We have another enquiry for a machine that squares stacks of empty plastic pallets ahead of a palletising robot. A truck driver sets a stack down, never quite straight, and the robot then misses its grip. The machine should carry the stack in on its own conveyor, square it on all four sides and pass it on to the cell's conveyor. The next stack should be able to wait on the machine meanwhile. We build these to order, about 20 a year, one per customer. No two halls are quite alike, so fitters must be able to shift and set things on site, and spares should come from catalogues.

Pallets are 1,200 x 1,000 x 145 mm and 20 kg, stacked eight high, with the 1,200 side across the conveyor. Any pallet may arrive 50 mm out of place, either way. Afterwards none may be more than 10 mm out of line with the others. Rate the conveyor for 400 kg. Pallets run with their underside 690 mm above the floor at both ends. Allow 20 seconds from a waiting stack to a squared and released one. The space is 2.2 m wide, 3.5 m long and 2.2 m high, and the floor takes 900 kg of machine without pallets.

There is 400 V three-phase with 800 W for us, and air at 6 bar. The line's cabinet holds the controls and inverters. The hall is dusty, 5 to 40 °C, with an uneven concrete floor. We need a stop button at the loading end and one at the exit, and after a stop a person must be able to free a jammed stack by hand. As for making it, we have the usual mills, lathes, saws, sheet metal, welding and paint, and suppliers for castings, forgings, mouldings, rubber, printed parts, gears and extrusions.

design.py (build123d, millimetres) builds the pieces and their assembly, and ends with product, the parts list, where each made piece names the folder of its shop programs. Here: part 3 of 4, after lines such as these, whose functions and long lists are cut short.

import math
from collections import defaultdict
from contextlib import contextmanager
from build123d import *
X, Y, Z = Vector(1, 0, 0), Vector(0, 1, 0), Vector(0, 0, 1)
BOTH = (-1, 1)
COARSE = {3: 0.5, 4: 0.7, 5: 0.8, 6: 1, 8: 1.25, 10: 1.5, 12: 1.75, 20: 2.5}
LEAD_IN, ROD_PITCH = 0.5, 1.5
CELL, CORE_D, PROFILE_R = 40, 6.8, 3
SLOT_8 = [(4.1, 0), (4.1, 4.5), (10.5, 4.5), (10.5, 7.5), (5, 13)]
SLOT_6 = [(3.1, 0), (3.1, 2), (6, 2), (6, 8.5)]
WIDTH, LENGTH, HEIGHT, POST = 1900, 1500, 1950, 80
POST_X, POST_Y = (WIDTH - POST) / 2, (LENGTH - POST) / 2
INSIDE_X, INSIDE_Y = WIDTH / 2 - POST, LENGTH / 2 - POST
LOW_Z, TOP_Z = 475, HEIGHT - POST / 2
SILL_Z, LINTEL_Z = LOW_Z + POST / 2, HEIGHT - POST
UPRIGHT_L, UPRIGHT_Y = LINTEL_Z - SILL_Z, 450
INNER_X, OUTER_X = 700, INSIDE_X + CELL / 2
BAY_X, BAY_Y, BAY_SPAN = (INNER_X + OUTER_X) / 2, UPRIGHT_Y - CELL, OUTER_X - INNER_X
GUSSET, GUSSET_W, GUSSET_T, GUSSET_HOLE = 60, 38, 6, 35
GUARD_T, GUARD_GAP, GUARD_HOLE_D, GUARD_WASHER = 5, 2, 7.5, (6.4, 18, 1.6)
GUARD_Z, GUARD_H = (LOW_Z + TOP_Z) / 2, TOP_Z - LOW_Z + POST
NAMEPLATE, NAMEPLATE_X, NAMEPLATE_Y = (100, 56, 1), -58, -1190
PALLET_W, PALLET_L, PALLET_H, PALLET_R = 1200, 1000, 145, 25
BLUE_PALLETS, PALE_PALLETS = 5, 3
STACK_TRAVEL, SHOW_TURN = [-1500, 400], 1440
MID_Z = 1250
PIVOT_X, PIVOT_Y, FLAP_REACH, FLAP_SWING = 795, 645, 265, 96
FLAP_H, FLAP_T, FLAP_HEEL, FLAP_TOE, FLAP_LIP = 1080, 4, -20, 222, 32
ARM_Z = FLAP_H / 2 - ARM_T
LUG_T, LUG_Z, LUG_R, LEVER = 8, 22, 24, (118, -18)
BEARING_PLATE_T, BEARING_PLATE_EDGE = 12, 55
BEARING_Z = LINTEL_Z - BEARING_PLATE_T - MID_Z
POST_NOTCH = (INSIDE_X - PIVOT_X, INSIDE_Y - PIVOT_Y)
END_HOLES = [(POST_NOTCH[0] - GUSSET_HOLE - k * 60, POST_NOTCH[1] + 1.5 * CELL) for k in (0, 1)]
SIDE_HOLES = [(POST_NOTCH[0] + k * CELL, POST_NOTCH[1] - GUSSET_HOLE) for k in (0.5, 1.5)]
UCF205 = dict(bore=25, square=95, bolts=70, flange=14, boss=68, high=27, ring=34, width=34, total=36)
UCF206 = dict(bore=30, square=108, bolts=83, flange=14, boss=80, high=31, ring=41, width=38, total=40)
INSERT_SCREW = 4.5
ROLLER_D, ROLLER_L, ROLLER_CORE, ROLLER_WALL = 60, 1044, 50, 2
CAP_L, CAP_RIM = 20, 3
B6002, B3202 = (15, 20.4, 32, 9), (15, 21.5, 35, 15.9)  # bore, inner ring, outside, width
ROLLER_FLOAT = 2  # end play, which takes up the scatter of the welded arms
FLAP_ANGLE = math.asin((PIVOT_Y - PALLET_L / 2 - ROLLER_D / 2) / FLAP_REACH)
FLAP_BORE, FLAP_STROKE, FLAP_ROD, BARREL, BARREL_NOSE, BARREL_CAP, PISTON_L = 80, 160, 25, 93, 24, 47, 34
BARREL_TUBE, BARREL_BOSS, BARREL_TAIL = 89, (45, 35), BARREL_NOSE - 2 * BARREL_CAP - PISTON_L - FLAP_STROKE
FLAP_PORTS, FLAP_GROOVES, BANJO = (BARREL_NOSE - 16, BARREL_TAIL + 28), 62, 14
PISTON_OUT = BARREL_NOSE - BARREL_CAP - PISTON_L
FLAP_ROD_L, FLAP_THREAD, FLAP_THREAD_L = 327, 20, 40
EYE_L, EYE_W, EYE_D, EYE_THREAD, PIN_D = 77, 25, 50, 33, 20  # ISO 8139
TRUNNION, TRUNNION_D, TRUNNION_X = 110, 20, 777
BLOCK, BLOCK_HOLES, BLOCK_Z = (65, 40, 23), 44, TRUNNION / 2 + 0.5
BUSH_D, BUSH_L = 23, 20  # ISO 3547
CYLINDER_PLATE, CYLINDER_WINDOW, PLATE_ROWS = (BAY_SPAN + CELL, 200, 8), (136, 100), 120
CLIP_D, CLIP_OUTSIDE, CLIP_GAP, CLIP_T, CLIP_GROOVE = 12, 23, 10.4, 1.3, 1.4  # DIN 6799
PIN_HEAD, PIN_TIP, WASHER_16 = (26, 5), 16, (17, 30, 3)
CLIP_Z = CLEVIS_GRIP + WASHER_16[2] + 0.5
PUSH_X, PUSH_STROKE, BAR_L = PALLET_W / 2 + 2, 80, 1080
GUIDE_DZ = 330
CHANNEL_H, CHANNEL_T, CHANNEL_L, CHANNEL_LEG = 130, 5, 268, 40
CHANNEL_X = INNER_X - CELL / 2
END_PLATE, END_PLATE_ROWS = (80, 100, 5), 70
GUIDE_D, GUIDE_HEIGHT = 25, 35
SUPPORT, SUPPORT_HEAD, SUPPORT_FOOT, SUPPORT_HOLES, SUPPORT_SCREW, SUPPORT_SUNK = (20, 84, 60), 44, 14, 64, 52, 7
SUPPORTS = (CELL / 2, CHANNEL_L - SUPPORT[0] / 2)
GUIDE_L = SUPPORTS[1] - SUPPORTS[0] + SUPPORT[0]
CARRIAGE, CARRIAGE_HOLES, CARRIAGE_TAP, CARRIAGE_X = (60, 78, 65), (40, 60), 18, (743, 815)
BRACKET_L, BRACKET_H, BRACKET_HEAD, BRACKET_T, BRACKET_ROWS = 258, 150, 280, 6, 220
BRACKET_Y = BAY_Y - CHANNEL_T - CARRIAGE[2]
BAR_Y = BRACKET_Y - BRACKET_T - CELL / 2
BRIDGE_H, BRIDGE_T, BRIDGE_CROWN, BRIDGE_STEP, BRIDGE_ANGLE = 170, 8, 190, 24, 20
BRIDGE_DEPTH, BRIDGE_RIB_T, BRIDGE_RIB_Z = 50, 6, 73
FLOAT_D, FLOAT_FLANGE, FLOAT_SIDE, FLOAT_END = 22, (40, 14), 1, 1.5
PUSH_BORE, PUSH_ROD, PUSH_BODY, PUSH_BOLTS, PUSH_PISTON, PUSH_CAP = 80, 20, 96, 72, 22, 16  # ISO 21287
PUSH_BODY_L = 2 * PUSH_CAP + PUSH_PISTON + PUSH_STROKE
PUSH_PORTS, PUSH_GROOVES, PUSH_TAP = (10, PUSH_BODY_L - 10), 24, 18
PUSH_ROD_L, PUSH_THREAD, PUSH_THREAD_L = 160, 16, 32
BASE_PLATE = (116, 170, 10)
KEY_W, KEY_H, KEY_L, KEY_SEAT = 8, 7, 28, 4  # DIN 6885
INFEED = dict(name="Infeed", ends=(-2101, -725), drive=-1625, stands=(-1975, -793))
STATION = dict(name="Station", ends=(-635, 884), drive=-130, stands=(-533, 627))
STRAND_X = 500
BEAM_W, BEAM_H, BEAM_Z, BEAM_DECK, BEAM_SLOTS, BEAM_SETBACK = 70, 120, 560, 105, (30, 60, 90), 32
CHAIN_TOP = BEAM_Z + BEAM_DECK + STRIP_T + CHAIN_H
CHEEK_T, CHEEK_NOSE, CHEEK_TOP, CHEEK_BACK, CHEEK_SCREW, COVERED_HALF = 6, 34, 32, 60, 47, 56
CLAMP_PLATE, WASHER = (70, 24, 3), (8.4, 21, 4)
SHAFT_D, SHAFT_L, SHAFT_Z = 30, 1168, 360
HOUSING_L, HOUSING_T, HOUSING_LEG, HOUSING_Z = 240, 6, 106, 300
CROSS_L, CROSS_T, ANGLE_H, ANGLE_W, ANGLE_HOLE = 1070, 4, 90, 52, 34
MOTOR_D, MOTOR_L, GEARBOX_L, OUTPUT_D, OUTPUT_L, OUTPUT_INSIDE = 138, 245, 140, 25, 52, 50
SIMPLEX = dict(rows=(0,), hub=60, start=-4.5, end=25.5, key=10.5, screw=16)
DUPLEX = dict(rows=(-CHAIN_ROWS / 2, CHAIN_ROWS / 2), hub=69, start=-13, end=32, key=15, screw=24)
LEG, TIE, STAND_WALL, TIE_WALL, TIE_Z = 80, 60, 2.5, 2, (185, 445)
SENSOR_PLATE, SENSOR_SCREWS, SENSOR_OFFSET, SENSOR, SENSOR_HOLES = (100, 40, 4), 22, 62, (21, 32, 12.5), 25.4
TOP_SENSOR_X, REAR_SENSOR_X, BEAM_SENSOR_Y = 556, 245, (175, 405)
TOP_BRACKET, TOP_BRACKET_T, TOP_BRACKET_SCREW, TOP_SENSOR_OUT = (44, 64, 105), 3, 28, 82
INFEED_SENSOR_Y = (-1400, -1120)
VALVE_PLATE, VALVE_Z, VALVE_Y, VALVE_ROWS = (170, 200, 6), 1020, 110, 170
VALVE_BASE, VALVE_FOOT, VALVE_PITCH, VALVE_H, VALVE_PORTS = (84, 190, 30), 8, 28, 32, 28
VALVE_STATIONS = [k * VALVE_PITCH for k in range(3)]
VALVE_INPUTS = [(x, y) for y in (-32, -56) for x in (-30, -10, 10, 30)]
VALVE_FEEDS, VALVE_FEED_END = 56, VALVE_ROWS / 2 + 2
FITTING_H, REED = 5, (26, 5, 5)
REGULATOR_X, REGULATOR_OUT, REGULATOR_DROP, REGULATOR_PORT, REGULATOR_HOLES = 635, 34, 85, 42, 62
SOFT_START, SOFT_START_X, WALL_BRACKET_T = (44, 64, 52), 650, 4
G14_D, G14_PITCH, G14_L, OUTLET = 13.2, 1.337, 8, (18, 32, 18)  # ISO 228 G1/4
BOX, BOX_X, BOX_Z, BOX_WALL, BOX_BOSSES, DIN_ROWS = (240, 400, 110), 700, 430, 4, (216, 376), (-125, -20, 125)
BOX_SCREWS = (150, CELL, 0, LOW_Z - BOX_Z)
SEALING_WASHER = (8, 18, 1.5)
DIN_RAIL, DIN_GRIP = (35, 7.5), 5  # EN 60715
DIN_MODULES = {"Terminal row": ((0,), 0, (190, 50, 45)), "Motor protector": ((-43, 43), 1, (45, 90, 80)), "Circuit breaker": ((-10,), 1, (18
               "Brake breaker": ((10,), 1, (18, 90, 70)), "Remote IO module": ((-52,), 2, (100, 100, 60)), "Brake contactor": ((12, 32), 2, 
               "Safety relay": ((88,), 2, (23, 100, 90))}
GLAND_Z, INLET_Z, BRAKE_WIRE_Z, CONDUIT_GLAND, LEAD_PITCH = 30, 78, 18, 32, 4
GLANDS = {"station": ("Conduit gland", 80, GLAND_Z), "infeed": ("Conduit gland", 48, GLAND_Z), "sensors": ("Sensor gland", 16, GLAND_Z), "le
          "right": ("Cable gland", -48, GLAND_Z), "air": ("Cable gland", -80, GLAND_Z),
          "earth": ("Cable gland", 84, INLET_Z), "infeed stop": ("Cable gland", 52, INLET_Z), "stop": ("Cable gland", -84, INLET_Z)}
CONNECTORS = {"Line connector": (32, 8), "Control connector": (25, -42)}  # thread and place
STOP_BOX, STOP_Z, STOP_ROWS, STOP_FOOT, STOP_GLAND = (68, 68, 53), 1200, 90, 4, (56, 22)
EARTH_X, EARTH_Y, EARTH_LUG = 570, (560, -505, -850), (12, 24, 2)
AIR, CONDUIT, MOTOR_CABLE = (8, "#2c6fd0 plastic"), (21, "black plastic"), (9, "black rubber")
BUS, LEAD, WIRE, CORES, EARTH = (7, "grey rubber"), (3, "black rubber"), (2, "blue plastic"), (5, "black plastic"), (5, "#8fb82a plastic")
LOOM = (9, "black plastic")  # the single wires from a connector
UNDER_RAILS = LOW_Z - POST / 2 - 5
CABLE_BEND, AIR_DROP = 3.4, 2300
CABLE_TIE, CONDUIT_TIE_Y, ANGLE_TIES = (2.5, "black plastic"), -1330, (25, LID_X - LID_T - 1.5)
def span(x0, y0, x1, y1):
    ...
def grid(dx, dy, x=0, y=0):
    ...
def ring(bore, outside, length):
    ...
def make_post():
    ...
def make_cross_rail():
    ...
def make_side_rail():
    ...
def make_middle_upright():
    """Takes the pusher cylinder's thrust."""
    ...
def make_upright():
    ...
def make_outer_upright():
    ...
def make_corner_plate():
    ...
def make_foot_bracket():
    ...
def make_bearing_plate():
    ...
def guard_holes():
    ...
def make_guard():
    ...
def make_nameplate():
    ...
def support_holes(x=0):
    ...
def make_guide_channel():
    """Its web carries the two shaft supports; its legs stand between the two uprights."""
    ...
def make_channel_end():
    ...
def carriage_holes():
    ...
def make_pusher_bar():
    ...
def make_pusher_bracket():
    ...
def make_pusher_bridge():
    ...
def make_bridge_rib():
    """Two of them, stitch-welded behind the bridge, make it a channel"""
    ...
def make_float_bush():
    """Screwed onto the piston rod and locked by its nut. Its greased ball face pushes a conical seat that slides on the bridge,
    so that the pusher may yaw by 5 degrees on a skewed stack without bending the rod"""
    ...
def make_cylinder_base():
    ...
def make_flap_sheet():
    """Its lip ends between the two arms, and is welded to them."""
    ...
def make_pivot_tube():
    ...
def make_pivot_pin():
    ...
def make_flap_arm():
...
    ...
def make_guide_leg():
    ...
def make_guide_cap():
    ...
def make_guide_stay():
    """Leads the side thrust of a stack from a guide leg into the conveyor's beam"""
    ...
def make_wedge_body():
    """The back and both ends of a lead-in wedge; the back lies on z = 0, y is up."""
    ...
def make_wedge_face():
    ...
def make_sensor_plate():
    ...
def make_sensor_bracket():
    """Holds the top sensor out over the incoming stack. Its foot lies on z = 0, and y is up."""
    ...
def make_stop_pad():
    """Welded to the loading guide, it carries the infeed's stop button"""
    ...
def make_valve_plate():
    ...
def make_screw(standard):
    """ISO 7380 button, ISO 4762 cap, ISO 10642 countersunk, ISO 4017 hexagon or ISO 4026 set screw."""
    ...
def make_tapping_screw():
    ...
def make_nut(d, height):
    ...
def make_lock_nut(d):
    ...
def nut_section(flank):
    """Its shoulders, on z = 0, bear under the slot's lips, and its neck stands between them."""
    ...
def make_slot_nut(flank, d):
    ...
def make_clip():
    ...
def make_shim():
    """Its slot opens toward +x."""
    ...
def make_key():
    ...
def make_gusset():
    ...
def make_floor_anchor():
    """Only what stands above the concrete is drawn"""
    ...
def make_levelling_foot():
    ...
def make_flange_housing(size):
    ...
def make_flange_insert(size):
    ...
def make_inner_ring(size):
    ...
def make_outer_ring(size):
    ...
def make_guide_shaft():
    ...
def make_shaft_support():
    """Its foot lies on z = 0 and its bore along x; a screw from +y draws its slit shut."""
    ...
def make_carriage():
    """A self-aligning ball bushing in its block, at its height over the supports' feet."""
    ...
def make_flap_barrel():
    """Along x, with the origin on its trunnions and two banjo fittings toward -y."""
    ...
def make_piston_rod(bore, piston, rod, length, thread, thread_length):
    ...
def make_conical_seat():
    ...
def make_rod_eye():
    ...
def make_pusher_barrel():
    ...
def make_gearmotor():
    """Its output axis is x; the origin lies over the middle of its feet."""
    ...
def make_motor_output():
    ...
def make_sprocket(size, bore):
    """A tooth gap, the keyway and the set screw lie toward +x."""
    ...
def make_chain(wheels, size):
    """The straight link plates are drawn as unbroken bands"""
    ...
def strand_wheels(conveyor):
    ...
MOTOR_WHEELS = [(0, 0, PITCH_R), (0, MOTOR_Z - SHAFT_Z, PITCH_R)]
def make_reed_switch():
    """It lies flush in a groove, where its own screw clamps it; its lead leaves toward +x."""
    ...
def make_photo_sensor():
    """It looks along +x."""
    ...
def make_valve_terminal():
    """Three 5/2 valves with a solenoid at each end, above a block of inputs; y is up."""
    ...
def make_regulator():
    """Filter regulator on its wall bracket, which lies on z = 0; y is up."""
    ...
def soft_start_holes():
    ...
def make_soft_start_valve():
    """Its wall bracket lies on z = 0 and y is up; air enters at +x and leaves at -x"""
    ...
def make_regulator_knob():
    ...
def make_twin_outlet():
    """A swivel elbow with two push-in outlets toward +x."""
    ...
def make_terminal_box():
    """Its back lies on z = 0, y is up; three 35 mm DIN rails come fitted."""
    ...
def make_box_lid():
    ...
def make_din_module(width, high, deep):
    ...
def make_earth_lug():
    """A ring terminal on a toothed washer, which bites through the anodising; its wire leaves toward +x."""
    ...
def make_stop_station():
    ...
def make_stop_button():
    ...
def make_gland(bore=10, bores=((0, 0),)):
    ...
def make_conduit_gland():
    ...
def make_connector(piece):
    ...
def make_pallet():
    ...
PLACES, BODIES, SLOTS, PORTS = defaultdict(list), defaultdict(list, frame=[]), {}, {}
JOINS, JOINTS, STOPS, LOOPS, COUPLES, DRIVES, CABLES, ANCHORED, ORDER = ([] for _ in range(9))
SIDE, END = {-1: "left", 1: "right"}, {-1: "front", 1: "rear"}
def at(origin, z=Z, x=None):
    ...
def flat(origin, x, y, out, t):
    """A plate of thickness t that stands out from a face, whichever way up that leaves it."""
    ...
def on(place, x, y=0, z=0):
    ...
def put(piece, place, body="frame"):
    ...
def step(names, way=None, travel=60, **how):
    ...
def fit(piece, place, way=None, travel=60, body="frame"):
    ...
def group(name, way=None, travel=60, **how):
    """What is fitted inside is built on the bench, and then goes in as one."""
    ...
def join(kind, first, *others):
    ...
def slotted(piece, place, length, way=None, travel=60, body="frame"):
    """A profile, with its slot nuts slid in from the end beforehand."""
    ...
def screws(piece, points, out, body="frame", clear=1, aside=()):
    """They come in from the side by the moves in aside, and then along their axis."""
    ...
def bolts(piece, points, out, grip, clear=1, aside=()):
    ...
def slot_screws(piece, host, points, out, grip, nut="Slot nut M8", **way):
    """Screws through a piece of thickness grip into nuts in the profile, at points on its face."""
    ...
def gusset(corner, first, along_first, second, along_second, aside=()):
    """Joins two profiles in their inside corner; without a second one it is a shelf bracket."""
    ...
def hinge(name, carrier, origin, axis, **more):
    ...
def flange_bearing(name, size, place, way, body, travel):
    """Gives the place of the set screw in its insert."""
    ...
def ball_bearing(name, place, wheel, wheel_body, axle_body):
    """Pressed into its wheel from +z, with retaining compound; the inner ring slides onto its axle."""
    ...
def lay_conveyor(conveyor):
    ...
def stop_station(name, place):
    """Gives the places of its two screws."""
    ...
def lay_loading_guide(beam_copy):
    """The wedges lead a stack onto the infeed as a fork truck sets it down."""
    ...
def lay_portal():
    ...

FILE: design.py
def lay_guide(web, upright, body):
    """A round shaft on two supports needs no machined seat. Its bushings turn about it and tilt by half a degree, and the outer support, with 1 mm of play
    on its bolts, is tightened once the pusher has run through its stroke; the thin brackets give way to what error is left."""
    out, along = -web.z_dir, web.x_dir
    with group(f"guide {len(PLACES['Guide shaft']) + 1}", out):
        shaft = fit("Guide shaft", at(on(web, sum(SUPPORTS) / 2, 0, -GUIDE_HEIGHT), along))
        step([put("Carriage", at(on(web, x - CHANNEL_X), out, X), body) for x in CARRIAGE_X], along, GUIDE_L)
        for s, x in zip(BOTH, SUPPORTS):
            seat = at(on(web, x), out, Z.cross(out))
            join("clamp", shaft, fit("Shaft support", seat, along * s, 30))
            screws("Cap screw M6x35", [on(seat, 0, SUPPORT_HEAD / 2 - SUPPORT_SUNK, SUPPORT_SCREW)], Z)
    slot_screws("Cap screw M8x30", upright, [on(web, *p, CHANNEL_T) for p in support_holes(SUPPORTS[0])], out, CHANNEL_T + SUPPORT_FOOT, clear=150)
    bolts("Cap screw M8x30", [on(web, *p, -SUPPORT_FOOT) for p in support_holes(SUPPORTS[1])], out, CHANNEL_T + SUPPORT_FOOT)


def lay_guide_bay(sx, sy, frame):
    """Two guide channels between the outer and the inner upright, and the plate for the flap's cylinder."""
    def point(x, y, z):
        return Vector(sx * x, sy * y, z)

    outer, webs = frame["upright", sx, sy], [at(point(CHANNEL_X, BAY_Y - CHANNEL_T, MID_Z + s * GUIDE_DZ), Y * sy, X * sx) for s in BOTH]
    for web in webs:
        end = at(point(INSIDE_X, UPRIGHT_Y, web.origin.Z), -X * sx, Y)
        with group(f"guide channel {len(PLACES['Guide channel']) + 1} welded", -Y * sy, 100):
            join("weld", fit("Guide channel", web), fit("Channel end", end, Y * sy))  # MIG
        slot_screws("Button screw M8x16", outer, [on(end, *p) for p in grid(CELL, END_PLATE_ROWS)], -X * sx, END_PLATE[2])
    inner = slotted("Upright", at(point(INNER_X, UPRIGHT_Y, SILL_Z), Z, X), UPRIGHT_L, Y * sy, 100)
    gusset(point(INNER_X + CELL / 2, UPRIGHT_Y + CELL / 2, SILL_Z), frame["inner rail", sy], X * sx, inner, Z)
    for host, x, along in ((inner, INNER_X + CELL / 2, X * sx), (outer, INSIDE_X, -X * sx)):
        gusset(point(x, UPRIGHT_Y + CELL / 2, LINTEL_Z), frame["lintel", sy], along, host, -Z)
    for web in webs:
        lay_guide(web, inner, f"{SIDE[sx]} pusher")
    plate = at(point(BAY_X, BAY_Y, MID_Z), -Y * sy, X * sx)
    fit("Cylinder plate", plate, -Y * sy)
    for host, x in ((inner, -BAY_SPAN / 2), (outer, BAY_SPAN / 2)):
        slot_screws("Button screw M8x20", host, [on(plate, x, s * PLATE_ROWS / 2) for s in BOTH], -Y * sy, CYLINDER_PLATE[2])


def reed_switches(cylinder, top, stroke, grooves, body="frame"):
    """One over the piston at each end of its stroke; top lies over the middle of the stroke. Gives the last two corners of each lead."""
    places = [at(on(top, s * stroke / 2, s * grooves / 2), Z, -top.x_dir * s) for s in BOTH]
    for place in places:
        join("clamp", cylinder, *step([put("Reed switch", place, body)], path=[place.x_dir * stroke / 2, Z * 10]))
    return [(on(place, REED[0] / 2 + 45, 0, -REED[2] / 2), on(place, REED[0] / 2, 0, -REED[2] / 2)) for place in places]


def lay_pusher(sx, frame):
    name, out = f"{SIDE[sx]} pusher", X * sx
    base = at((sx * (INSIDE_X - BASE_PLATE[2]), 0, MID_Z), -out, Y)
    crown = at((sx * (PUSH_X + CELL - BRIDGE_STEP), 0, MID_Z), out, Y)
    with group(f"{name} cylinder", -out, 100):
        parts = step([put("Pusher cylinder", base), put("Pusher piston rod", base.offset(PUSH_CAP + PUSH_STROKE), name)])
        switches = reed_switches(parts[0], at(on(base, 0, 0, PUSH_BODY_L / 2) + Z * PUSH_BODY / 2, Z, -out), PUSH_STROKE, PUSH_GROOVES)
        fit("Cylinder base", at(base.origin, out, Y), out, 20)
        screws("Countersunk screw M10x25", [on(base, *p, -BASE_PLATE[2]) for p in grid(PUSH_BOLTS, PUSH_BOLTS)], out)
        fit("Float bush", crown.offset(BRIDGE_T), -out, 40, name)
    slot_screws("Button screw M8x20", frame["upright", sx, 0], [on(base, *p, -BASE_PLATE[2]) for p in grid(CELL, PLATE_ROWS)], -out, BASE_PLATE[2], clear=300)
    fit("Conical seat", crown.offset(BRIDGE_T), -out, 40, name)
    with group(f"{name} frame", -out, 300):
        with group(f"{name} bridge welded"):
            bridge = fit("Pusher bridge", crown, body=name)
            join("weld", bridge, *step([put("Bridge rib", flat(crown.origin + Z * s * BRIDGE_RIB_Z, Y, out, Z * s, BRIDGE_RIB_T), name) for s in BOTH], out))  # MIG
        for sy in BOTH:
            bar = slotted("Pusher bar", at((sx * (PUSH_X + CELL / 2), sy * BAR_Y, MID_Z - BAR_L / 2), Z, X), BAR_L, -out, body=name)
            slot_screws("Button screw M8x20", bar, [on(crown, sy * BAR_Y, s * PLATE_ROWS / 2, BRIDGE_STEP) for s in BOTH], out, BRIDGE_T)
            for level in BOTH:
                root = Vector(sx * PUSH_X, sy * (BRACKET_Y - BRACKET_T), MID_Z + level * GUIDE_DZ)
                fit("Pusher bracket", flat(root, out, Z, Y * sy, BRACKET_T), Y * sy, body=name)
                slot_screws("Button screw M8x16", bar, [root + out * CELL / 2 + Z * s * BRACKET_ROWS / 2 for s in BOTH], Y * sy, BRACKET_T)
    for sy in BOTH:
        screws("Button screw M8x16", [Vector(sx * (PUSH_X + x), sy * (BRACKET_Y - BRACKET_T), MID_Z + s * GUIDE_DZ + z) for s in BOTH for x, z in carriage_holes()], -Y * sy, name)
    washer = at(crown.origin - out * FLOAT_END, -out)
    fit("Washer M16", washer, -out, 20, name)
    fit("Rod nut M16", washer.offset(WASHER_16[2]), -out, 20, name)
    JOINTS.append({"name": name, "type": "slide", "on": "frame", "moves": name, "at": crown.origin, "axis": out, "range": [0, PUSH_STROKE]})
    STOPS.extend({"joint": name, "at": end, "between": parts[::-1]} for end in (0, PUSH_STROKE))
    # 80 bore at 6 bar gives 3020 N. Eight 20 kg pallets, staggered in turn, rub on each other and on the chains with 36 x 196 N x 0.3 = 2120 N; 400 kg in one block take 1180 N.
    # At 2120 N upright and bridge give way by 1.5 mm. It closes at the end of its stroke; the float bush sets the gap there, by 1.5 mm inward and 2 outward.
    DRIVES.append({"joint": name, "by": parts, "rated": 2510, "peak": 3020, "speed": 100})
    PORTS[name] = [on(base, PUSH_BODY / 2 + FITTING_H, 0, z) for z in PUSH_PORTS], switches


def lay_roller(name, flap, centre):
    tube = fit("Roller tube", at(centre - Z * ROLLER_L / 2), body=name)
    join("glue", tube, fit("Roller sleeve", at(centre - Z * ROLLER_L / 2), Z, ROLLER_L + 10, name))  # blown on over wet adhesive
    for up in (-Z, Z):
        end = at(centre + up * (ROLLER_L / 2 + CAP_RIM), up)
        cap = fit("Roller cap", end, up, 30, name)
        join("glue", tube, cap)  # retaining compound
        ball_bearing("Roller bearing", end.offset(-B6002[3]), cap, name, flap)
        fit("Roller pin", end.offset(ROLLER_FLOAT if up == Z else 0), up, 20, flap)
    hinge(name, flap, centre, Z)


def lay_flap(sx, sy, frame):
    name, pivot = f"{END[sy]} {SIDE[sx]} flap", Vector(sx * PIVOT_X, sy * PIVOT_Y, MID_Z)
    place = at(pivot, Z * (-sx * sy), Vector(-sx * math.cos(FLAP_ANGLE), -sy * math.sin(FLAP_ANGLE)))
    # It closes on the stack; without one the piston has 6 mm left, and the flap goes three degrees further
    hinge(name, "frame", pivot, place.z_dir, range=[0, FLAP_SWING])

    def point(x, y, z):
        return pivot + Vector(sx * x, sy * y, z)

    post, seat, aside = frame["post", sx, sy], BEARING_Z + BEARING_PLATE_T, [-X * sx * 170]
    gusset(point(POST_NOTCH[0], END_HOLES[0][1], -seat), post, -Z, None, -X * sx, aside)
    gusset(point(SIDE_HOLES[0][0], POST_NOTCH[1], -seat), post, -Z, None, -Y * sy, aside)
    for s in BOTH:
        step([put("Bearing plate", flat(point(0, 0, s * BEARING_Z), X * sx, Y * sy, Z * s, BEARING_PLATE_T))], path=[-Z * s * 20, *aside])
    bolts("Hex bolt M8x30", [point(*p, -BEARING_Z) for p in (END_HOLES[0], SIDE_HOLES[0])], Z, BEARING_PLATE_T + GUSSET_T, GUSSET_HOLE, aside)
    for host, holes in ((frame["top rail", sy], END_HOLES), (frame["side rail", sx], SIDE_HOLES)):
        slot_screws("Button screw M8x22", host, [point(*p, seat) for p in holes], -Z, BEARING_PLATE_T)
    lay_flap_cylinder(name, on(place, *LEVER), on(place, *Vector(LEVER).rotate(Axis.Z, FLAP_SWING)), Vector(sx * TRUNNION_X, sy * (BAY_Y + BLOCK[1] / 2), MID_Z), Y * sy)
    seats = {s: at(point(0, 0, s * BEARING_Z), -Z * s, -X * sx) for s in BOTH}
    with group(f"{name} complete", path=[Vector(-sx * 150, sy * 45), Y * sy * 400]):
        with group(f"{name} welded"):
            tube = fit("Pivot tube", place.offset(-ARM_Z), body=name)
            lugs = step([put("Flap lug", place.offset(z), name) for z in (LUG_Z, -LUG_Z - LUG_T)], place.x_dir)
            sheet = fit("Flap sheet", place, place.y_dir, body=name)
            join("weld", tube, sheet, *lugs)  # MIG
            join("weld", sheet, *lugs)
            for s, z in zip(BOTH, (-FLAP_H / 2, ARM_Z)):
                arm = fit("Flap arm", place.offset(z), place.z_dir * s, body=name)
                join("weld", arm, tube, sheet, fit("Pivot pin", at(on(place, 0, 0, s * FLAP_H / 2), place.z_dir * s), place.z_dir * s, body=name))
        with group(f"{name} roller", place.x_dir, 80):
            lay_roller(f"{name} roller", name, on(place, FLAP_REACH) - Z * ROLLER_FLOAT / 2)
        for s in BOTH:
            screws("Hex bolt M8x20", [on(place, FLAP_REACH) + Z * s * FLAP_H / 2], Z * s, name)  # with threadlocker
            screws("Set screw M6x5", [flange_bearing("Flap bearing", UCF205, seats[s], Z * s, name, 45)], -X * sx, name)
    for s in BOTH:
        for p in grid(UCF205["bolts"], UCF205["bolts"]):
            screws("Hex bolt M10x25", [on(seats[s], *p, UCF205["flange"])], -Z * s, aside=[seats[s].x_dir * p[0] * 0.6])
    lay_clevis(name, on(place, *LEVER), place.x_dir - place.y_dir)


def lay_flap_cylinder(flap, pin, pin_open, trunnion, out):
    """The cylinder pulls the flap shut; the end of its stroke holds it open, at an angle that the rod eye sets."""
    piston = PISTON_OUT - (pin_open - trunnion).length + (pin - trunnion).length
    barrel, rod, along = f"{flap} cylinder", f"{flap} rod", (pin - trunnion).normalized()
    place, shank = at(trunnion, out.cross(along), along), pin - along * EYE_L
    with group(barrel, out, 400, turn={"at": trunnion, "axis": -place.z_dir, "angle": along.get_angle(out)}):
        parts = step([put("Flap cylinder", place, barrel), put("Flap piston rod", at(on(place, piston), along), rod)])
        switches = reed_switches(parts[0], at(on(place, PISTON_OUT + (PISTON_L - FLAP_STROKE) / 2) + Z * BARREL_TUBE / 2, Z, along), FLAP_STROKE, FLAP_GROOVES, barrel)
        fit("Rod nut M20", at(shank, -along, Z), along, 40, rod)
        fit("Rod eye", at(pin, Z, along), along, 30, rod)
    for s in BOTH:
        block = at(trunnion + Z * s * BLOCK_Z, -Z * s, X)
        with group(f"trunnion block {len(PLACES['Trunnion block']) + 1} with bush", Z * s, 30):
            join("press", fit("Trunnion block", block), fit("Trunnion bush", block.offset(-BUSH_L - LEAD_IN), block.z_dir, 20))
        screws("Cap screw M8x50", [on(block, k * BLOCK_HOLES / 2, 0, -BLOCK[2] / 2) + out * BLOCK[1] / 2 for k in BOTH], out)
    hinge(barrel, "frame", trunnion, Z)
    # The flap's range runs the rod through 154 mm of its 160; the rest makes up for what flap and uprights give under load.
    JOINTS.append({"name": rod, "type": "slide", "on": barrel, "moves": rod, "at": trunnion, "axis": along})
    LOOPS.append({"between": [rod, flap], "at": pin, "axis": Z})
    STOPS.append({"joint": flap, "at": FLAP_SWING, "between": parts[::-1]})
    # 2720 N of pull on an arm of 44 mm open and 118 mm closed. A pair of rollers then presses with 2690 N, or 2420 N after seal friction,
    # against 2120 N to square a staggered stack and 1180 N to slide 400 kg.
    DRIVES.append({"joint": flap, "by": parts, "rated": 119, "peak": 321, "speed": 90})
    PORTS[flap, "barrel"] = place
    PORTS[flap] = [on(place, x, -(BARREL + BANJO) / 2) - Z * BANJO / 2 for x in FLAP_PORTS], switches


def lay_clevis(flap, pin, way):
    step([put("Eye spacer", at(pin + Z * s * EYE_W / 2, Z * s), flap) for s in BOTH], way, 50)
    head = pin + Z * (LUG_Z + LUG_T)
    fit("Clevis pin", at(head), Z, 75, flap)
    fit("Washer M16", at(head - Z * CLIP_Z), -Z, 15, flap)
    fit("Clip", at(head - Z * (CLIP_Z + CLIP_T), Z, -way), way, 30, flap)


def photo_sensor(seat):
    """Gives the point where its lead leaves."""
    fit("Photo sensor", seat, seat.z_dir, 20)
    screws("Cap screw M3x16", [on(seat, 0, s * SENSOR_HOLES / 2, SENSOR[2]) for s in BOTH], seat.z_dir)
    return on(seat, -SENSOR[0] / 2, 0, SENSOR[2] / 2)


def lay_sensor(host, place, looks, nut="Slot nut M6"):
    """A photo sensor on its plate."""
    fit("Sensor plate", place, place.z_dir, 20)
    points = [place.origin + SLOTS[host][1] * s * SENSOR_SCREWS / 2 for s in BOTH]
    slot_screws("Button screw M6x14" if nut == "Slot nut M6" else "Button screw M6x12", host, points, place.z_dir, SENSOR_PLATE[2], nut, aside=[Z * 120])
    return photo_sensor(at(on(place, SENSOR_OFFSET, 0, SENSOR_PLATE[2]), place.z_dir, looks))


def lay_controls(frame, station_beam, infeed_beam):
    bracket = at((TOP_SENSOR_X, -LENGTH / 2, TOP_Z), -Y, X)
    fit("Sensor bracket", bracket, -Y, 20)
    slot_screws("Button screw M6x14", frame["top rail", -1], [on(bracket, TOP_BRACKET_SCREW, s * CELL / 2) for s in BOTH], -Y, TOP_BRACKET_T, "Slot nut M6")
    PORTS["top sensor"] = photo_sensor(at(on(bracket, 0, -CELL / 2, TOP_SENSOR_OUT), -X, -Z))
    # One sees a stack set down on the infeed; the other holds it short of the front flaps' sweep.
    PORTS["infeed sensors"] = [lay_sensor(infeed_beam, at((BEAM_W / 2 - STRAND_X, y, BEAM_Z + BEAM_SLOTS[1]), X, Y), Z, "Beam nut M6") for y in INFEED_SENSOR_Y]
    PORTS["rear sensors"] = [lay_sensor(frame["low rail", 1], at((s * REAR_SENSOR_X, INSIDE_Y, LOW_Z + CELL / 2), -Y, Z), Z) for s in BOTH]
    PORTS["beam sensors"] = [lay_sensor(station_beam, at((STRAND_X - BEAM_W / 2, y, BEAM_Z + BEAM_SLOTS[1]), -X, Y), Z, "Beam nut M6") for y in BEAM_SENSOR_Y]
    for sx in BOTH:
        root, inward = Vector(sx * INSIDE_X, 0, VALVE_Z), -X * sx
        fit("Valve plate", flat(root, Y, Z, inward, VALVE_PLATE[2]), inward, 30)
        slot_screws("Button screw M8x16", frame["upright", sx, 0], [root + Vector(0, CELL / 2, s * VALVE_ROWS / 2) for s in BOTH], inward, VALVE_PLATE[2])
        valves = PORTS["valves", sx] = at(root + Y * VALVE_Y + inward * VALVE_PLATE[2], inward, Z.cross(inward))
        fit("Valve terminal", valves, inward, 30)
        screws("Button screw M6x14", [on(valves, 0, s * VALVE_ROWS / 2, VALVE_FOOT) for s in BOTH], inward, clear=300)
    air = PORTS["regulator"] = at((REGULATOR_X, -LENGTH / 2, LOW_Z - CELL / 2), -Y, X)
    step([put("Filter regulator", air), put("Regulator knob", at(on(air, 0, 25 - REGULATOR_DROP, REGULATOR_OUT)))], -Y, 40)
    slot_screws("Button screw M6x14", frame["low rail", -1], [on(air, s * REGULATOR_HOLES / 2) for s in BOTH], -Y, WALL_BRACKET_T, "Slot nut M6")
    soft = PORTS["soft start"] = at((SOFT_START_X, -INSIDE_Y, LOW_Z), Y, -X)
    fit("Soft start valve", soft, Y, 40)
    slot_screws("Button screw M6x14", frame["low rail", -1], [on(soft, *p) for p in soft_start_holes()], Y, WALL_BRACKET_T, "Slot nut M6", clear=80)
    PORTS["outlet"] = at(on(soft, -REGULATOR_PORT, 0, SOFT_START[2] / 2), X, -Z)
    fit("Twin outlet", PORTS["outlet"], X, G14_L + 2)


def earth_lug(host, place, screw, nut):
    """Gives the last two corners of its wire."""
    _, length, t = EARTH_LUG
    fit("Earth lug", place, place.z_dir, 20)
    slot_screws(screw, host, [place.origin], place.z_dir, t, nut)
    return on(place, length + 22, 0, 2 * t + 1), on(place, length, 0, 2 * t + 1)

def lay_electrics(frame, station, infeed):
    """The terminal box hangs behind the rear lower rail, below the flap's sweep"""
    rail = frame["low rail", 1]
    box = PORTS["box"] = at((BOX_X, LENGTH / 2, BOX_Z), Y, -X)
    case, points = fit("Terminal box", box, Y), [on(box, *p) for p in grid(*BOX_SCREWS)]
    step([put("Sealing washer", at(p + Y * BOX_WALL, Y)) for p in points], Y, BOX[2])
    slot_screws("Button screw M8x16", rail, points, Y, BOX_WALL + SEALING_WASHER[2])
    seat = BOX_WALL + DIN_RAIL[1] - DIN_GRIP
    for piece, (places, row, _) in DIN_MODULES.items():
        join("snap", case, *[fit(piece, at(on(box, x, DIN_ROWS[row], seat), Y, -X), Y, BOX[2]) for x in places])
    step([put(piece, at(on(box, x, -BOX[1] / 2, z), -Z, X)) for piece, x, z in GLANDS.values()], -Z, 15)
    step([put(piece, at(on(box, x, -BOX[1] / 2, INLET_Z), -Z)) for piece, (_, x) in CONNECTORS.items()], -Z, 20)
    fit("Box lid", box.offset(BOX[2]), Y)
    screws("Button screw M6x16", [on(box, *p, BOX[2] + BOX_WALL) for p in grid(*BOX_BOSSES)], Y)
    slot_screws("Button screw M6x14", frame["post", 1, 1], stop_station("stop", at((POST_X, LENGTH / 2, STOP_Z), Y, -X)), Y, STOP_FOOT, "Slot nut M6")
    PORTS["earth"] = [earth_lug(rail, at((EARTH_X, LENGTH / 2, LOW_Z + CELL / 2), Y, Z), "Button screw M6x12", "Slot nut M6")]
    for host, y, way in zip((station, station, infeed), EARTH_Y, (Y, -Y, Y)):
        PORTS["earth"].append(earth_lug(host, at((STRAND_X + BEAM_W / 2, y, BEAM_Z + BEAM_SLOTS[0]), X, way), "Button screw M6x10", "Beam nut M6"))


def lay_guards(frame):
    for sx in BOTH:
        for sy in BOTH:
            root, out = Vector(sx * WIDTH / 2, 0, GUARD_Z), X * sx
            fit("Guard", flat(root, Y * sy, Z, out, GUARD_T), out)
            holes = [root + Vector(0, sy * y, z) for y, z in guard_holes()]
            for host, points in ((frame["sill", sx], holes[0:4:2]), (frame["side rail", sx], holes[1:4:2]), (frame["post", sx, sy], holes[4:])):
                step([put("Guard washer", at(p + out * GUARD_T, out)) for p in points], out, 10)
                slot_screws("Button screw M6x16", host, points, out, GUARD_T + GUARD_WASHER[2], "Slot nut M6")


def lay_stack():
    """It is set down on the infeed and run in, and is the gauge to which pushers and flaps are set."""
    below = []
    with group("pallet stack", path=[Y * STACK_TRAVEL[0], Z * HEIGHT]):
        for k in range(BLUE_PALLETS + PALE_PALLETS):
            pallet = fit("Blue pallet" if k < BLUE_PALLETS else "Pale pallet", at((0, 0, CHAIN_TOP + k * PALLET_H), Z, X), Z, PALLET_H, "stack")
            JOINS.extend([pallet, other, "rests"] for other in below)
            below = [pallet]


def cable(kind, *corners, ends_on="frame", carried=1):
    """Straight runs between the corners, joined by bends; the last points move with the body that it ends on.
    Most of the ties that hold each run to the profile beside it are left out"""
    d, finish = kind
    corners = [Vector(p) for p in corners]
    ways = [(b - a).normalized() for a, b in zip(corners, corners[1:])]
    through = [["frame", corners[0], ways[0]]]
    for corner, before, after in zip(corners[1:], ways, ways[1:]):
        lead = CABLE_BEND * d * math.tan(math.radians(before.get_angle(after)) / 2)
        through += [["frame", corner - before * lead, before], ["frame", corner + after * lead, after]]
    through.append(["frame", corners[-1], ways[-1]])
    for point in through[-carried:]:
        point[0] = ends_on
    CABLES.append({"d": d, "finish": finish, "through": through})


def module_face(piece, x, side, depth=GLAND_Z):
    """Where a wire enters the top (1) or the underside (-1) of a module."""
    _, row, size = DIN_MODULES[piece]
    return on(PORTS["box"], x, DIN_ROWS[row] + side * size[1] / 2, depth)


def terminal_front(x):
    depth = BOX_WALL + DIN_RAIL[1] - DIN_GRIP + DIN_MODULES["Terminal row"][2][2]
    return [on(PORTS["box"], x, DIN_ROWS[0], z) for z in (depth, INLET_Z + 10)]


def from_box(gland, drop=60):
    """The corners of a cable from the terminal row to a point below its gland."""
    _, x, z = GLANDS[gland]
    inside = [*terminal_front(x), on(PORTS["box"], x, 15 - BOX[1] / 2, z)] if z == INLET_Z else [module_face("Terminal row", x, -1)]
    return [*inside, on(PORTS["box"], x, -BOX[1] / 2 - drop, z)]


def lay_side_cables(sx):
    """Air tubes and switch leads between one valve terminal and its three cylinders."""
    valves, wall = PORTS["valves", sx], INSIDE_X - 5

    def point(x, y, z):
        return Vector(sx * x, y, z)

    def outlet(station, e):
        return on(valves, 0, VALVE_STATIONS[station], VALVE_BASE[2] + VALVE_H + FITTING_H) + Y * e * VALVE_PORTS / 2

    def socket(k):
        mouth = on(valves, 0, VALVE_INPUTS[k][1], VALVE_BASE[2] + FITTING_H) + Y * VALVE_INPUTS[k][0]
        return mouth, mouth - X * sx * (30 + 4 * k)

    def feed(side, sy):
        """From one end of the side rail: along its underside and up the middle upright."""
        port, y = on(valves, side * VALVE_FEEDS / 2, -VALVE_FEED_END, VALVE_BASE[2] / 2 + 3), sy * CELL / 2
        under = [point(wall - 60, sy * POST_Y, UNDER_RAILS), point(POST_X, sy * (POST_Y - 130), UNDER_RAILS), point(POST_X + 20, y, UNDER_RAILS), point(wall - 12, y, UNDER_RAILS - 12)]
        return *under, point(wall, y, port.Z - 200 - 40 * sy), port - Z * (90 + 40 * sy), port

    (back, front), switches = PORTS[f"{SIDE[sx]} pusher"]
    a, b = outlet(2, -1), outlet(2, 1)
    cable(AIR, a, point(765, a.Y, a.Z), point(765, a.Y, back.Z - 110), (back.X, a.Y, back.Z - 60), (back.X, a.Y, back.Z), back)
    cable(AIR, b, point(765, b.Y, b.Z), point(765, b.Y, front.Z), front + Y * 30, front)
    for k, (corner, lead) in zip((1, 2), switches):
        cable(LEAD, *socket(k), point(770 + 6 * k, 60, 1000), point(770 + 6 * k, 60, lead.Z + 25), corner + Z * 25, corner, lead)
    for sy, station, inputs in ((-1, 0, (0, 4)), (1, 1, (3, 7))):
        flap = f"{END[sy]} {SIDE[sx]} flap"
        ports, switches = PORTS[flap]
        for port, start, x, y in zip(ports, (outlet(station, -sy), outlet(station, sy)), (738, 752), (310, 190)):
            cable(AIR, start, point(x, start.Y, start.Z), point(x, sy * y, start.Z), (port.X, port.Y, start.Z), port, ends_on=f"{flap} cylinder")
        tail = on(PORTS[flap, "barrel"], BARREL_TAIL - 22)
        for k, (corner, lead) in zip(inputs, switches):
            (mouth, clear), over = socket(k), corner + Z * (24 + k)
            cable(LEAD, mouth, clear, (clear.X, sy * 200, clear.Z), tail - Z * 200, (tail.X, tail.Y, over.Z), over, corner, lead, ends_on=f"{flap} cylinder", carried=7)
    if sx > 0:
        lead, over, beside = PORTS["top sensor"], HEIGHT + 3, -BASE_PLATE[0] / 2 - 7
        mouth, clear = socket(5)
        cable(LEAD, mouth, clear, (clear.X, beside, 940), (wall, beside, 1000), (wall, beside, over), (POST_X, -POST_Y + 100, over), (wall - 60, -POST_Y, over),
              (lead.X, -POST_Y, over), (lead.X, lead.Y, over), lead)
    else:
        for k, lead in enumerate(PORTS["infeed sensors"]):
            (mouth, clear), shift, z = socket(5 + k), LEAD_PITCH * k, SILL_Z + 3
            x, y, low, beside = wall - shift, shift - POST_Y, BEAM_Z + 20 + shift, -CELL - 5
            cable(LEAD, mouth, clear, (clear.X, beside, 900), point(x, beside, 840), point(x, beside, z), point(x, y, z), (lead.X, y, z), (lead.X, y, low), (lead.X, lead.Y, low), lead)
    source = on(PORTS["outlet"], OUTLET[0] / 2 + FITTING_H, sx * OUTLET[1] / 4, OUTLET[2] / 2)
    cable(AIR, source, source - Z * 70, (source.X, -POST_Y, source.Z - 70), (source.X + sx * 60, -POST_Y, UNDER_RAILS), *feed(1, -1))
    *inside, below = from_box(SIDE[sx])
    cable(BUS, *inside, below, (below.X, POST_Y, below.Z), (below.X, POST_Y, UNDER_RAILS), *feed(-1, 1))


def lay_box_wires():
    for _, x in CONNECTORS.values():
        cable(LOOM, *terminal_front(x), on(PORTS["box"], x, 14 - BOX[1] / 2, INLET_Z))
    for x in DIN_MODULES["Motor protector"][0]:
        top, lane = module_face("Motor protector", x, 1), module_face("Terminal row", math.copysign(78, x), 1)
        cable(CORES, lane, (lane.X, lane.Y, top.Z + 20), top + Z * 20, top)
        cable(CORES, module_face("Motor protector", x, -1), module_face("Terminal row", x, 1))
    for breaker, load in (("Circuit breaker", "Remote IO module"), ("Brake breaker", "Brake contactor")):
        x, = DIN_MODULES[breaker][0]
        cable(WIRE, module_face("Terminal row", x, 1), module_face(breaker, x, -1))
        cable(WIRE, module_face(breaker, x, 1), module_face(load, x, -1))
    first, second = (module_face("Brake contactor", x + 4, -1) for x in DIN_MODULES["Brake contactor"][0])
    cable(WIRE, first, first - Z * 12, second - Z * 12, second)
    for k, x in enumerate(DIN_MODULES["Brake contactor"][0]):
        pole, lane = module_face("Brake contactor", x, -1, BRAKE_WIRE_Z), module_face("Terminal row", 70 + 5 * k, 1, BRAKE_WIRE_Z)
        coil, output = module_face("Brake contactor", x, 1), module_face("Remote IO module", -x, 1)
        under, over = pole.Z - 22 + 6 * k, output.Z + 9 + 4 * k
        cable(WIRE, pole, (pole.X, pole.Y, under), (lane.X, lane.Y, under), lane)
        cable(WIRE, output, (output.X, output.Y, over), (coil.X, coil.Y, over), coil)
    for piece, x in (("Remote IO module", -88), ("Safety relay", 88)):
        cable(CORES, module_face(piece, x, -1), module_face("Terminal row", x, 1))


def cable_tie(*corners):
    start = (Vector(corners[0]) + Vector(corners[-1])) / 2
    cable(CABLE_TIE, start, *corners, start)


def lay_cables():
    lane = STRAND_X - LEG / 2 - 14
    lay_box_wires()
    for sx in BOTH:
        lay_side_cables(sx)
    inlet, slot = on(PORTS["regulator"], REGULATOR_PORT, -REGULATOR_DROP, REGULATOR_OUT), Vector(INSIDE_X + 8, CELL / 2 - POST_Y)
    cable(AIR, slot + Z * AIR_DROP, slot + Z * inlet.Z, (780, slot.Y, inlet.Z), (780, inlet.Y, inlet.Z), inlet)
    filtered, soft = inlet - X * 2 * REGULATOR_PORT, on(PORTS["soft start"], REGULATOR_PORT, 0, SOFT_START[2] / 2)
    x = filtered.X - 30
    cable(AIR, filtered, (x, filtered.Y, filtered.Z), (x, soft.Y, filtered.Z), (x, soft.Y, soft.Z), soft)
    (*inside, below), plug, x = from_box("air"), on(PORTS["soft start"], -15, 0, SOFT_START[2] + 14), INSIDE_X - 40
    cable(BUS, *inside, below, (x, POST_Y - 50, below.Z), (x, POST_Y - 50, UNDER_RAILS), (x, plug.Y + 60, UNDER_RAILS), (x, plug.Y, plug.Z), plug)
    for conveyor in (INFEED, STATION):
        name, y, leg = conveyor["name"].lower(), conveyor["drive"], conveyor["stands"][1] - LEG / 2 - 14
        (start, mouth), end = from_box(name, CONDUIT_GLAND), PORTS[f"{name} motor"]
        web, over, under = y - HOUSING_L / 2, BEAM_Z + 3, BEAM_Z - ANGLE_H - 3
        if conveyor is INFEED:
            floor = [(mouth.X, 200, 12), (lane - 25, -200, 12), (lane - 25, leg + 330, 12), (lane, leg, 125)]
            loop = [(lane, web - 5, 582), (260, web + 16, 585), (90, web + 12, 468), (-40, web + 12, 468), (-40, y, end.Z)]
            middle = [(web + 4, over), (web + 27, 456), (web - 3, 456)]
        else:
            floor = [(mouth.X, leg - 55, 12), (lane, leg - 55, 24)]
            loop = [(lane, web - 24, 580), (-95, web - 24, 572), (-95, y, end.Z)]
            middle = [(web - 24, 591), (web + 3, over), (web + 7, under), (web - 10, under)]
        cable(MOTOR_CABLE, start, mouth)
        cable(CONDUIT, mouth, (mouth.X, mouth.Y, 12), *floor, (lane, leg, 250), (lane, leg, 583), (lane, y + 395, 560), (lane, y + 195, 582), *loop, end)
        bend = loop[0][1]
        for x, corners in zip(ANGLE_TIES, (middle, [(bend + 14, 596), (bend + 58, 596), (web + 8, under), (web - 10, under)])):
            cable_tie(*[(x, *p) for p in [(web - ANGLE_W - 12, over), *corners]])
    cable_tie(*[(x, CONDUIT_TIE_Y, z) for x, z in span(lane - 12, 559, lane + 18, 583)])
    for k, lead in enumerate(PORTS["rear sensors"] + PORTS["beam sensors"]):
        start, below = (p + Vector(*grid(LEAD_PITCH, LEAD_PITCH)[k]) for p in from_box("sensors", 50))
        up, x, y, z = BOX_X - 6 + 4 * k, lead.X - 32 - 4 * k, POST_Y + 30 - 5 * k, SILL_Z + 3
        cable(LEAD, start, below, (up, INSIDE_Y - 6, below.Z + 60), (up, INSIDE_Y - 6, z), (up, y, z), (x, y, z), (x, lead.Y + 25, z), (x, lead.Y, lead.Z - 12), lead - Z * 12, lead)
    (*inside, below), end = from_box("stop"), PORTS["stop"]
    cable(BUS, *inside, below, (end.X, end.Y, below.Z), end)
    (*inside, below), end, x, z = from_box("infeed stop", 80), PORTS["infeed stop"], STRAND_X + BEAM_W / 2 + CHEEK_T + 4, BEAM_Z + BEAM_SLOTS[1] + 1
    cable(BUS, *inside, below, (x, below.Y, below.Z), (x, below.Y, z), (x, end.Y + 50, z), (end.X, end.Y + 50, z), end + Y * 50, end)
    (*inside, below), (portal, rear, front, infeed) = from_box("earth"), PORTS["earth"]
    cable(EARTH, *inside, below, (EARTH_X, below.Y, below.Z), (EARTH_X, below.Y, portal[0].Z), *portal)
    cable(EARTH, portal[1], (portal[1].X, portal[1].Y, rear[0].Z), *rear)
    cable(EARTH, *front[::-1], front[0] + Vector(15, -15), infeed[0] + Vector(15, 15), *infeed)


def lay_out():
    station, infeed = lay_conveyor(STATION), lay_conveyor(INFEED)
    frame = lay_portal()
    for sx in BOTH:
        for sy in BOTH:
            lay_guide_bay(sx, sy, frame)
        lay_pusher(sx, frame)
    lay_controls(frame, station[1], infeed[-1])
    lay_stack()
    for sx in BOTH:
        for sy in BOTH:
            lay_flap(sx, sy, frame)
    lay_electrics(frame, station[1], infeed[1])
    lay_guards(frame)
    lay_loading_guide(infeed[1])
    join("glue", frame["top rail", -1], fit("Nameplate", at((NAMEPLATE_X, -LENGTH / 2, TOP_Z), -Y, X), -Y, 20))
    join("glue", infeed[1], fit("Nameplate", at((STRAND_X - BEAM_W / 2, NAMEPLATE_Y, BEAM_Z + 45), -X, Y), -X, 20))
    lay_cables()
    opened = {joint["name"]: joint["range"][1] for joint in JOINTS if "range" in joint}
    JOINTS.append({"name": "stack", "type": "slide", "on": "frame", "moves": "stack", "at": (0, 0, CHAIN_TOP), "axis": Y, "range": STACK_TRAVEL,
                   "after": opened, "lifts_off": True, "comes_out": True})
    return opened


def copies(piece, shape):
    return [place * shape for place in PLACES[piece]]


def made(material, finish, *pieces):
    return {piece: {"folder": piece.lower().replace(" ", "_"), "material": material, "finish": finish} for piece in pieces}


def bought(name, finish, grams, material="mild steel S235", **more):
    return {"bought": name, "finish": finish, "material": material, "grams": grams, **more}


def thread(d, start, end, male=False, pitch=None):
    return {"male": male, "d": d, "pitch": pitch or COARSE[d], "from": start, "to": end}


def nut_thread(flank, d):
    return [thread(d, (0, 0, nut_section(flank)[0][1]), (0, 0, nut_section(flank)[-1][1]))]


def insert_thread(size):
    z = size["total"] - INSERT_SCREW
    return [thread(6, (size["ring"] / 2, 0, z), (size["bore"] / 2, 0, z))]


def hub_thread(size, bore):
    return [thread(6, (size["hub"] / 2, 0, size["screw"]), (bore / 2 + KEY_H - KEY_SEAT, 0, size["screw"]))]


if __name__ == "__main__":
    OPEN = lay_out()
    pallet = make_pallet()
    assembly = Compound(children=[
        *copies("Leg", make_leg()),  # Leg
        *copies("Stand tie", make_stand_tie()),  # Stand tie
        *copies("Leg head", make_leg_head()),  # Leg head
        *copies("Leg sole", make_leg_sole()),  # Leg sole
        *copies("Levelling foot", make_levelling_foot()),  # Levelling foot
        *copies("Station beam", make_station_beam()),  # Station beam
        *copies("Station strip", make_station_strip()),  # Station strip
        *copies("Short return rail", make_short_return_rail()),  # Short return rail
        *copies("Long return rail", make_long_return_rail()),  # Long return rail
        *copies("Rail screw", make_tapping_screw()),  # Rail screw
        *copies("Drive shaft", make_drive_shaft()),  # Drive shaft
        *copies("Key", make_key()),  # Key
        *copies("Shaft sprocket", make_sprocket(SIMPLEX, SHAFT_D)),  # Shaft sprocket
        *copies("Strand sprocket", make_sprocket(DUPLEX, SHAFT_D)),  # Strand sprocket
        *copies("Drive housing", make_drive_housing()),  # Drive housing
        *copies("Shaft bearing housing", make_flange_housing(UCF206)),  # Shaft bearing housing
        *copies("Shaft bearing insert", make_flange_insert(UCF206)),  # Shaft bearing insert
        *copies("Tension block", make_tension_block()),  # Tension block
        *copies("Wrap stud", make_wrap_stud()),  # Wrap stud
        *copies("Wrap idler", make_wrap_idler()),  # Wrap idler
        *copies("Idler bearing outer ring", make_outer_ring(B3202)),  # Idler bearing outer ring
        *copies("Idler bearing inner ring", make_inner_ring(B3202)),  # Idler bearing inner ring
        *copies("Thick washer", ring(*WASHER)),  # Thick washer
        *copies("Guard washer", ring(*GUARD_WASHER)),  # Guard washer
        *copies("Sealing washer", ring(*SEALING_WASHER)),  # Sealing washer
        *copies("Clamp plate", make_clamp_plate()),  # Clamp plate
        *copies("Housing lid", make_housing_lid()),  # Housing lid
        *copies("Motor chain lid", make_motor_chain_lid()),  # Motor chain lid
        *copies("Drip tray", make_drip_tray()),  # Drip tray
        *copies("Cross flat", make_cross_flat()),  # Cross flat
        *copies("Cradle shelf", make_cradle_shelf()),  # Cradle shelf
        *copies("Cradle cheek", make_cradle_cheek()),  # Cradle cheek
        *copies("Cradle shim", make_shim()),  # Cradle shim
        *copies("Jack lug", make_jack_lug()),  # Jack lug
        *copies("Cross angle", make_cross_angle()),  # Cross angle
        *copies("Gearmotor", make_gearmotor()),  # Gearmotor
        *copies("Gearmotor output", make_motor_output()),  # Gearmotor output
        *copies("Motor sprocket", make_sprocket(SIMPLEX, OUTPUT_D)),  # Motor sprocket
        *copies("Motor chain", make_chain(MOTOR_WHEELS, SIMPLEX)),  # Motor chain
        *copies("Idler axle", make_idler_axle()),  # Idler axle
        *copies("End idler", make_end_idler()),  # End idler
        *copies("Axle spacer", make_axle_spacer()),  # Axle spacer
        *copies("Thrust block", make_thrust_block()),  # Thrust block
        *copies("Idler cheek", make_idler_cheek()),  # Idler cheek
        *copies("Station chain", make_chain(strand_wheels(STATION), DUPLEX)),  # Station chain
        *copies("Floor anchor", make_floor_anchor()),  # Floor anchor
        *copies("Infeed beam", make_infeed_beam()),  # Infeed beam
        *copies("Infeed strip", make_infeed_strip()),  # Infeed strip
        *copies("Covered cheek", make_covered_cheek()),  # Covered cheek
        *copies("End cover", make_end_cover()),  # End cover
        *copies("Cover side", make_cover_side()),  # Cover side
        *copies("Infeed chain", make_chain(strand_wheels(INFEED), DUPLEX)),  # Infeed chain
        *copies("Guide beam", make_guide_beam()),  # Guide beam
        *copies("Guide leg", make_guide_leg()),  # Guide leg
        *copies("Guide cap", make_guide_cap()),  # Guide cap
        *copies("Guide stay", make_guide_stay()),  # Guide stay
        *copies("Wedge body", make_wedge_body()),  # Wedge body
        *copies("Wedge face", make_wedge_face()),  # Wedge face
        *copies("Stop pad", make_stop_pad()),  # Stop pad
        *copies("Side rail", make_side_rail()),  # Side rail
        *copies("Outer upright", make_outer_upright()),  # Outer upright
        *copies("Upright", make_upright()),  # Upright
        *copies("Middle upright", make_middle_upright()),  # Middle upright
        *copies("Gusset", make_gusset()),  # Gusset
        *copies("Post", make_post()),  # Post
        *copies("Corner plate", make_corner_plate()),  # Corner plate
        *copies("Foot bracket", make_foot_bracket()),  # Foot bracket
        *copies("Cross rail", make_cross_rail()),  # Cross rail
        *copies("Guide channel", make_guide_channel()),  # Guide channel
        *copies("Channel end", make_channel_end()),  # Channel end
        *copies("Guide shaft", make_guide_shaft()),  # Guide shaft
        *copies("Shaft support", make_shaft_support()),  # Shaft support
        *copies("Carriage", make_carriage()),  # Carriage
        *copies("Cylinder plate", make_cylinder_plate()),  # Cylinder plate
        *copies("Pusher cylinder", make_pusher_barrel()),  # Pusher cylinder
        *copies("Pusher piston rod", make_piston_rod(PUSH_BORE, PUSH_PISTON, PUSH_ROD, PUSH_ROD_L, PUSH_THREAD, PUSH_THREAD_L)),  # Pusher piston rod
        *copies("Reed switch", make_reed_switch()),  # Reed switch
        *copies("Cylinder base", make_cylinder_base()),  # Cylinder base
        *copies("Pusher bridge", make_pusher_bridge()),  # Pusher bridge
        *copies("Bridge rib", make_bridge_rib()),  # Bridge rib
        *copies("Float bush", make_float_bush()),  # Float bush
        *copies("Conical seat", make_conical_seat()),  # Conical seat
        *copies("Washer M16", ring(*WASHER_16)),  # Washer M16
        *copies("Pusher bar", make_pusher_bar()),  # Pusher bar
        *copies("Pusher bracket", make_pusher_bracket()),  # Pusher bracket
        *copies("Sensor plate", make_sensor_plate()),  # Sensor plate
        *copies("Sensor bracket", make_sensor_bracket()),  # Sensor bracket
        *copies("Photo sensor", make_photo_sensor()),  # Photo sensor
        *copies("Valve plate", make_valve_plate()),  # Valve plate
        *copies("Valve terminal", make_valve_terminal()),  # Valve terminal
        *copies("Filter regulator", make_regulator()),  # Filter regulator
        *copies("Regulator knob", make_regulator_knob()),  # Regulator knob
        *copies("Soft start valve", make_soft_start_valve()),  # Soft start valve
        *copies("Twin outlet", make_twin_outlet()),  # Twin outlet
        *copies("Terminal box", make_terminal_box()),  # Terminal box
        *copies("Terminal row", make_din_module(*DIN_MODULES["Terminal row"][2])),  # Terminal row
        *copies("Motor protector", make_din_module(*DIN_MODULES["Motor protector"][2])),  # Motor protector
        *copies("Circuit breaker", make_din_module(*DIN_MODULES["Circuit breaker"][2])),  # Circuit breaker
        *copies("Brake breaker", make_din_module(*DIN_MODULES["Brake breaker"][2])),  # Brake breaker
        *copies("Brake contactor", make_din_module(*DIN_MODULES["Brake contactor"][2])),  # Brake contactor
        *copies("Remote IO module", make_din_module(*DIN_MODULES["Remote IO module"][2])),  # Remote IO module
        *copies("Safety relay", make_din_module(*DIN_MODULES["Safety relay"][2])),  # Safety relay
        *copies("Cable gland", make_gland()),  # Cable gland
        *copies("Sensor gland", make_gland(LEAD[0], grid(LEAD_PITCH, LEAD_PITCH))),  # Sensor gland
        *copies("Conduit gland", make_conduit_gland()),  # Conduit gland
        *copies("Line connector", make_connector("Line connector")),  # Line connector
        *copies("Control connector", make_connector("Control connector")),  # Control connector
        *copies("Box lid", make_box_lid()),  # Box lid
        *copies("Earth lug", make_earth_lug()),  # Earth lug
        *copies("Stop station", make_stop_station()),  # Stop station
        *copies("Stop button", make_stop_button()),  # Stop button
        *copies("Blue pallet", pallet),  # Blue pallet
        *copies("Pale pallet", pallet),  # Pale pallet
        *copies("Bearing plate", make_bearing_plate()),  # Bearing plate
        *copies("Flap cylinder", make_flap_barrel()),  # Flap cylinder
        *copies("Flap piston rod", make_piston_rod(FLAP_BORE, PISTON_L, FLAP_ROD, FLAP_ROD_L, FLAP_THREAD, FLAP_THREAD_L)),  # Flap piston rod
        *copies("Rod eye", make_rod_eye()),  # Rod eye
        *copies("Trunnion block", make_trunnion_block()),  # Trunnion block
        *copies("Trunnion bush", ring(TRUNNION_D, BUSH_D + 0.05, BUSH_L)),  # Trunnion bush
        *copies("Pivot tube", make_pivot_tube()),  # Pivot tube
        *copies("Flap sheet", make_flap_sheet()),  # Flap sheet
        *copies("Flap lug", make_flap_lug()),  # Flap lug
        *copies("Flap arm", make_flap_arm()),  # Flap arm
        *copies("Pivot pin", make_pivot_pin()),  # Pivot pin
        *copies("Roller tube", make_roller_tube()),  # Roller tube
        *copies("Roller sleeve", make_roller_sleeve()),  # Roller sleeve
        *copies("Roller cap", make_roller_cap()),  # Roller cap
        *copies("Roller bearing outer ring", make_outer_ring(B6002)),  # Roller bearing outer ring
        *copies("Roller bearing inner ring", make_inner_ring(B6002)),  # Roller bearing inner ring
        *copies("Roller pin", make_roller_pin()),  # Roller pin
        *copies("Flap bearing housing", make_flange_housing(UCF205)),  # Flap bearing housing
        *copies("Flap bearing insert", make_flange_insert(UCF205)),  # Flap bearing insert
        *copies("Eye spacer", make_eye_spacer()),  # Eye spacer
        *copies("Clevis pin", make_clevis_pin()),  # Clevis pin
        *copies("Clip", make_clip()),  # Clip
        *copies("Guard", make_guard()),  # Guard
        *copies("Nameplate", make_nameplate()),  # Nameplate
        *copies("Beam nut M6", make_slot_nut(SLOT_6, 6)),  # Beam nut M6
        *copies("Button screw M6x10", make_screw("ISO7380 M6x10")),  # Button screw M6x10
        *copies("Button screw M6x12", make_screw("ISO7380 M6x12")),  # Button screw M6x12
        *copies("Button screw M6x14", make_screw("ISO7380 M6x14")),  # Button screw M6x14
        *copies("Button screw M6x16", make_screw("ISO7380 M6x16")),  # Button screw M6x16
        *copies("Button screw M8x16", make_screw("ISO7380 M8x16")),  # Button screw M8x16
        *copies("Button screw M8x20", make_screw("ISO7380 M8x20")),  # Button screw M8x20
        *copies("Button screw M8x22", make_screw("ISO7380 M8x22")),  # Button screw M8x22
        *copies("Button screw M8x35", make_screw("ISO7380 M8x35")),  # Button screw M8x35
        *copies("Cap screw M3x16", make_screw("ISO4762 M3x16")),  # Cap screw M3x16
        *copies("Cap screw M6x35", make_screw("ISO4762 M6x35")),  # Cap screw M6x35
        *copies("Cap screw M8x30", make_screw("ISO4762 M8x30")),  # Cap screw M8x30
        *copies("Cap screw M8x50", make_screw("ISO4762 M8x50")),  # Cap screw M8x50
        *copies("Countersunk screw M5x16", make_screw("ISO10642 M5x16")),  # Countersunk screw M5x16
        *copies("Countersunk screw M8x35", make_screw("ISO10642 M8x35")),  # Countersunk screw M8x35
        *copies("Countersunk screw M10x25", make_screw("ISO10642 M10x25")),  # Countersunk screw M10x25
        *copies("Hex bolt M10x160", make_screw("ISO4017 M10x160")),  # Hex bolt M10x160
        *copies("Hex bolt M10x25", make_screw("ISO4017 M10x25")),  # Hex bolt M10x25
        *copies("Hex bolt M10x35", make_screw("ISO4017 M10x35")),  # Hex bolt M10x35
        *copies("Hex bolt M8x16", make_screw("ISO4017 M8x16")),  # Hex bolt M8x16
        *copies("Hex bolt M8x20", make_screw("ISO4017 M8x20")),  # Hex bolt M8x20
        *copies("Hex bolt M8x25", make_screw("ISO4017 M8x25")),  # Hex bolt M8x25
        *copies("Hex bolt M8x30", make_screw("ISO4017 M8x30")),  # Hex bolt M8x30
        *copies("Nut M10", make_nut(10, 8.4)),  # Nut M10
        *copies("Lock nut M6", make_lock_nut(6)),  # Lock nut M6
        *copies("Lock nut M8", make_lock_nut(8)),  # Lock nut M8
        *copies("Lock nut M10", make_lock_nut(10)),  # Lock nut M10
        *copies("Rod nut M16", make_nut(PUSH_THREAD, 8)),  # Rod nut M16
        *copies("Rod nut M20", make_nut(FLAP_THREAD, 10)),  # Rod nut M20
        *copies("Set screw M6x5", make_screw("ISO4026 M6x5")),  # Set screw M6x5
        *copies("Set screw M6x8", make_screw("ISO4026 M6x8")),  # Set screw M6x8
        *copies("Slot nut M6", make_slot_nut(SLOT_8, 6)),  # Slot nut M6
        *copies("Slot nut M8", make_slot_nut(SLOT_8, 8)),  # Slot nut M8
        *copies("Thin nut M20", make_nut(20, 10)),  # Thin nut M20
    ])

    BLUE, ORANGE, ZINC, ANODISED = "#1c74c4 paint", "#f0601e paint", "zinc steel", "aluminium"
    STEEL, ALUMINIUM = "mild steel S235", "aluminium 6063-T6"
    SCREWS = {"Button screw": "ISO7380", "Cap screw": "ISO4762", "Countersunk screw": "ISO10642", "Hex bolt": "ISO4017", "Set screw": "ISO4026", "Nut": "ISO4032", "Thin nut": "ISO4035",
              "Lock nut": "ISO7040"}
    GEARMOTOR = "helical gear motor 400 V 370 W with 230 V spring brake and rectifier, ratio 31, 44.5 rpm"
    FLAP_CYLINDER = "air cylinder ISO 15552 80 x 160, cushioned, with head trunnions"
    PUSH_CYLINDER = "compact air cylinder ISO 21287 80 x 80 with air cushions, rod thread lengthened to 32"
    REGULATOR = "air filter regulator G1/4 10 bar with gauge, lockable venting shut-off valve and bracket"
    ENCLOSURE = "enclosure 240 x 400 x 114 IP65 with DIN rails"
    STOP_STATION = "emergency stop station IP65, two contacts 24 V 3 A, with gland"
    FLAPS = [name for name in OPEN if name.endswith("flap")]
    PUSHERS = [name for name in OPEN if name.endswith("pusher")]

    product = {
        "name": "Pallet stack squarer",
        "yearly": 20,
        "pieces": {
            **made(ALUMINIUM, ANODISED, "Post", "Cross rail", "Side rail", "Upright", "Middle upright", "Outer upright", "Pusher bar", "Infeed beam", "Station beam"),
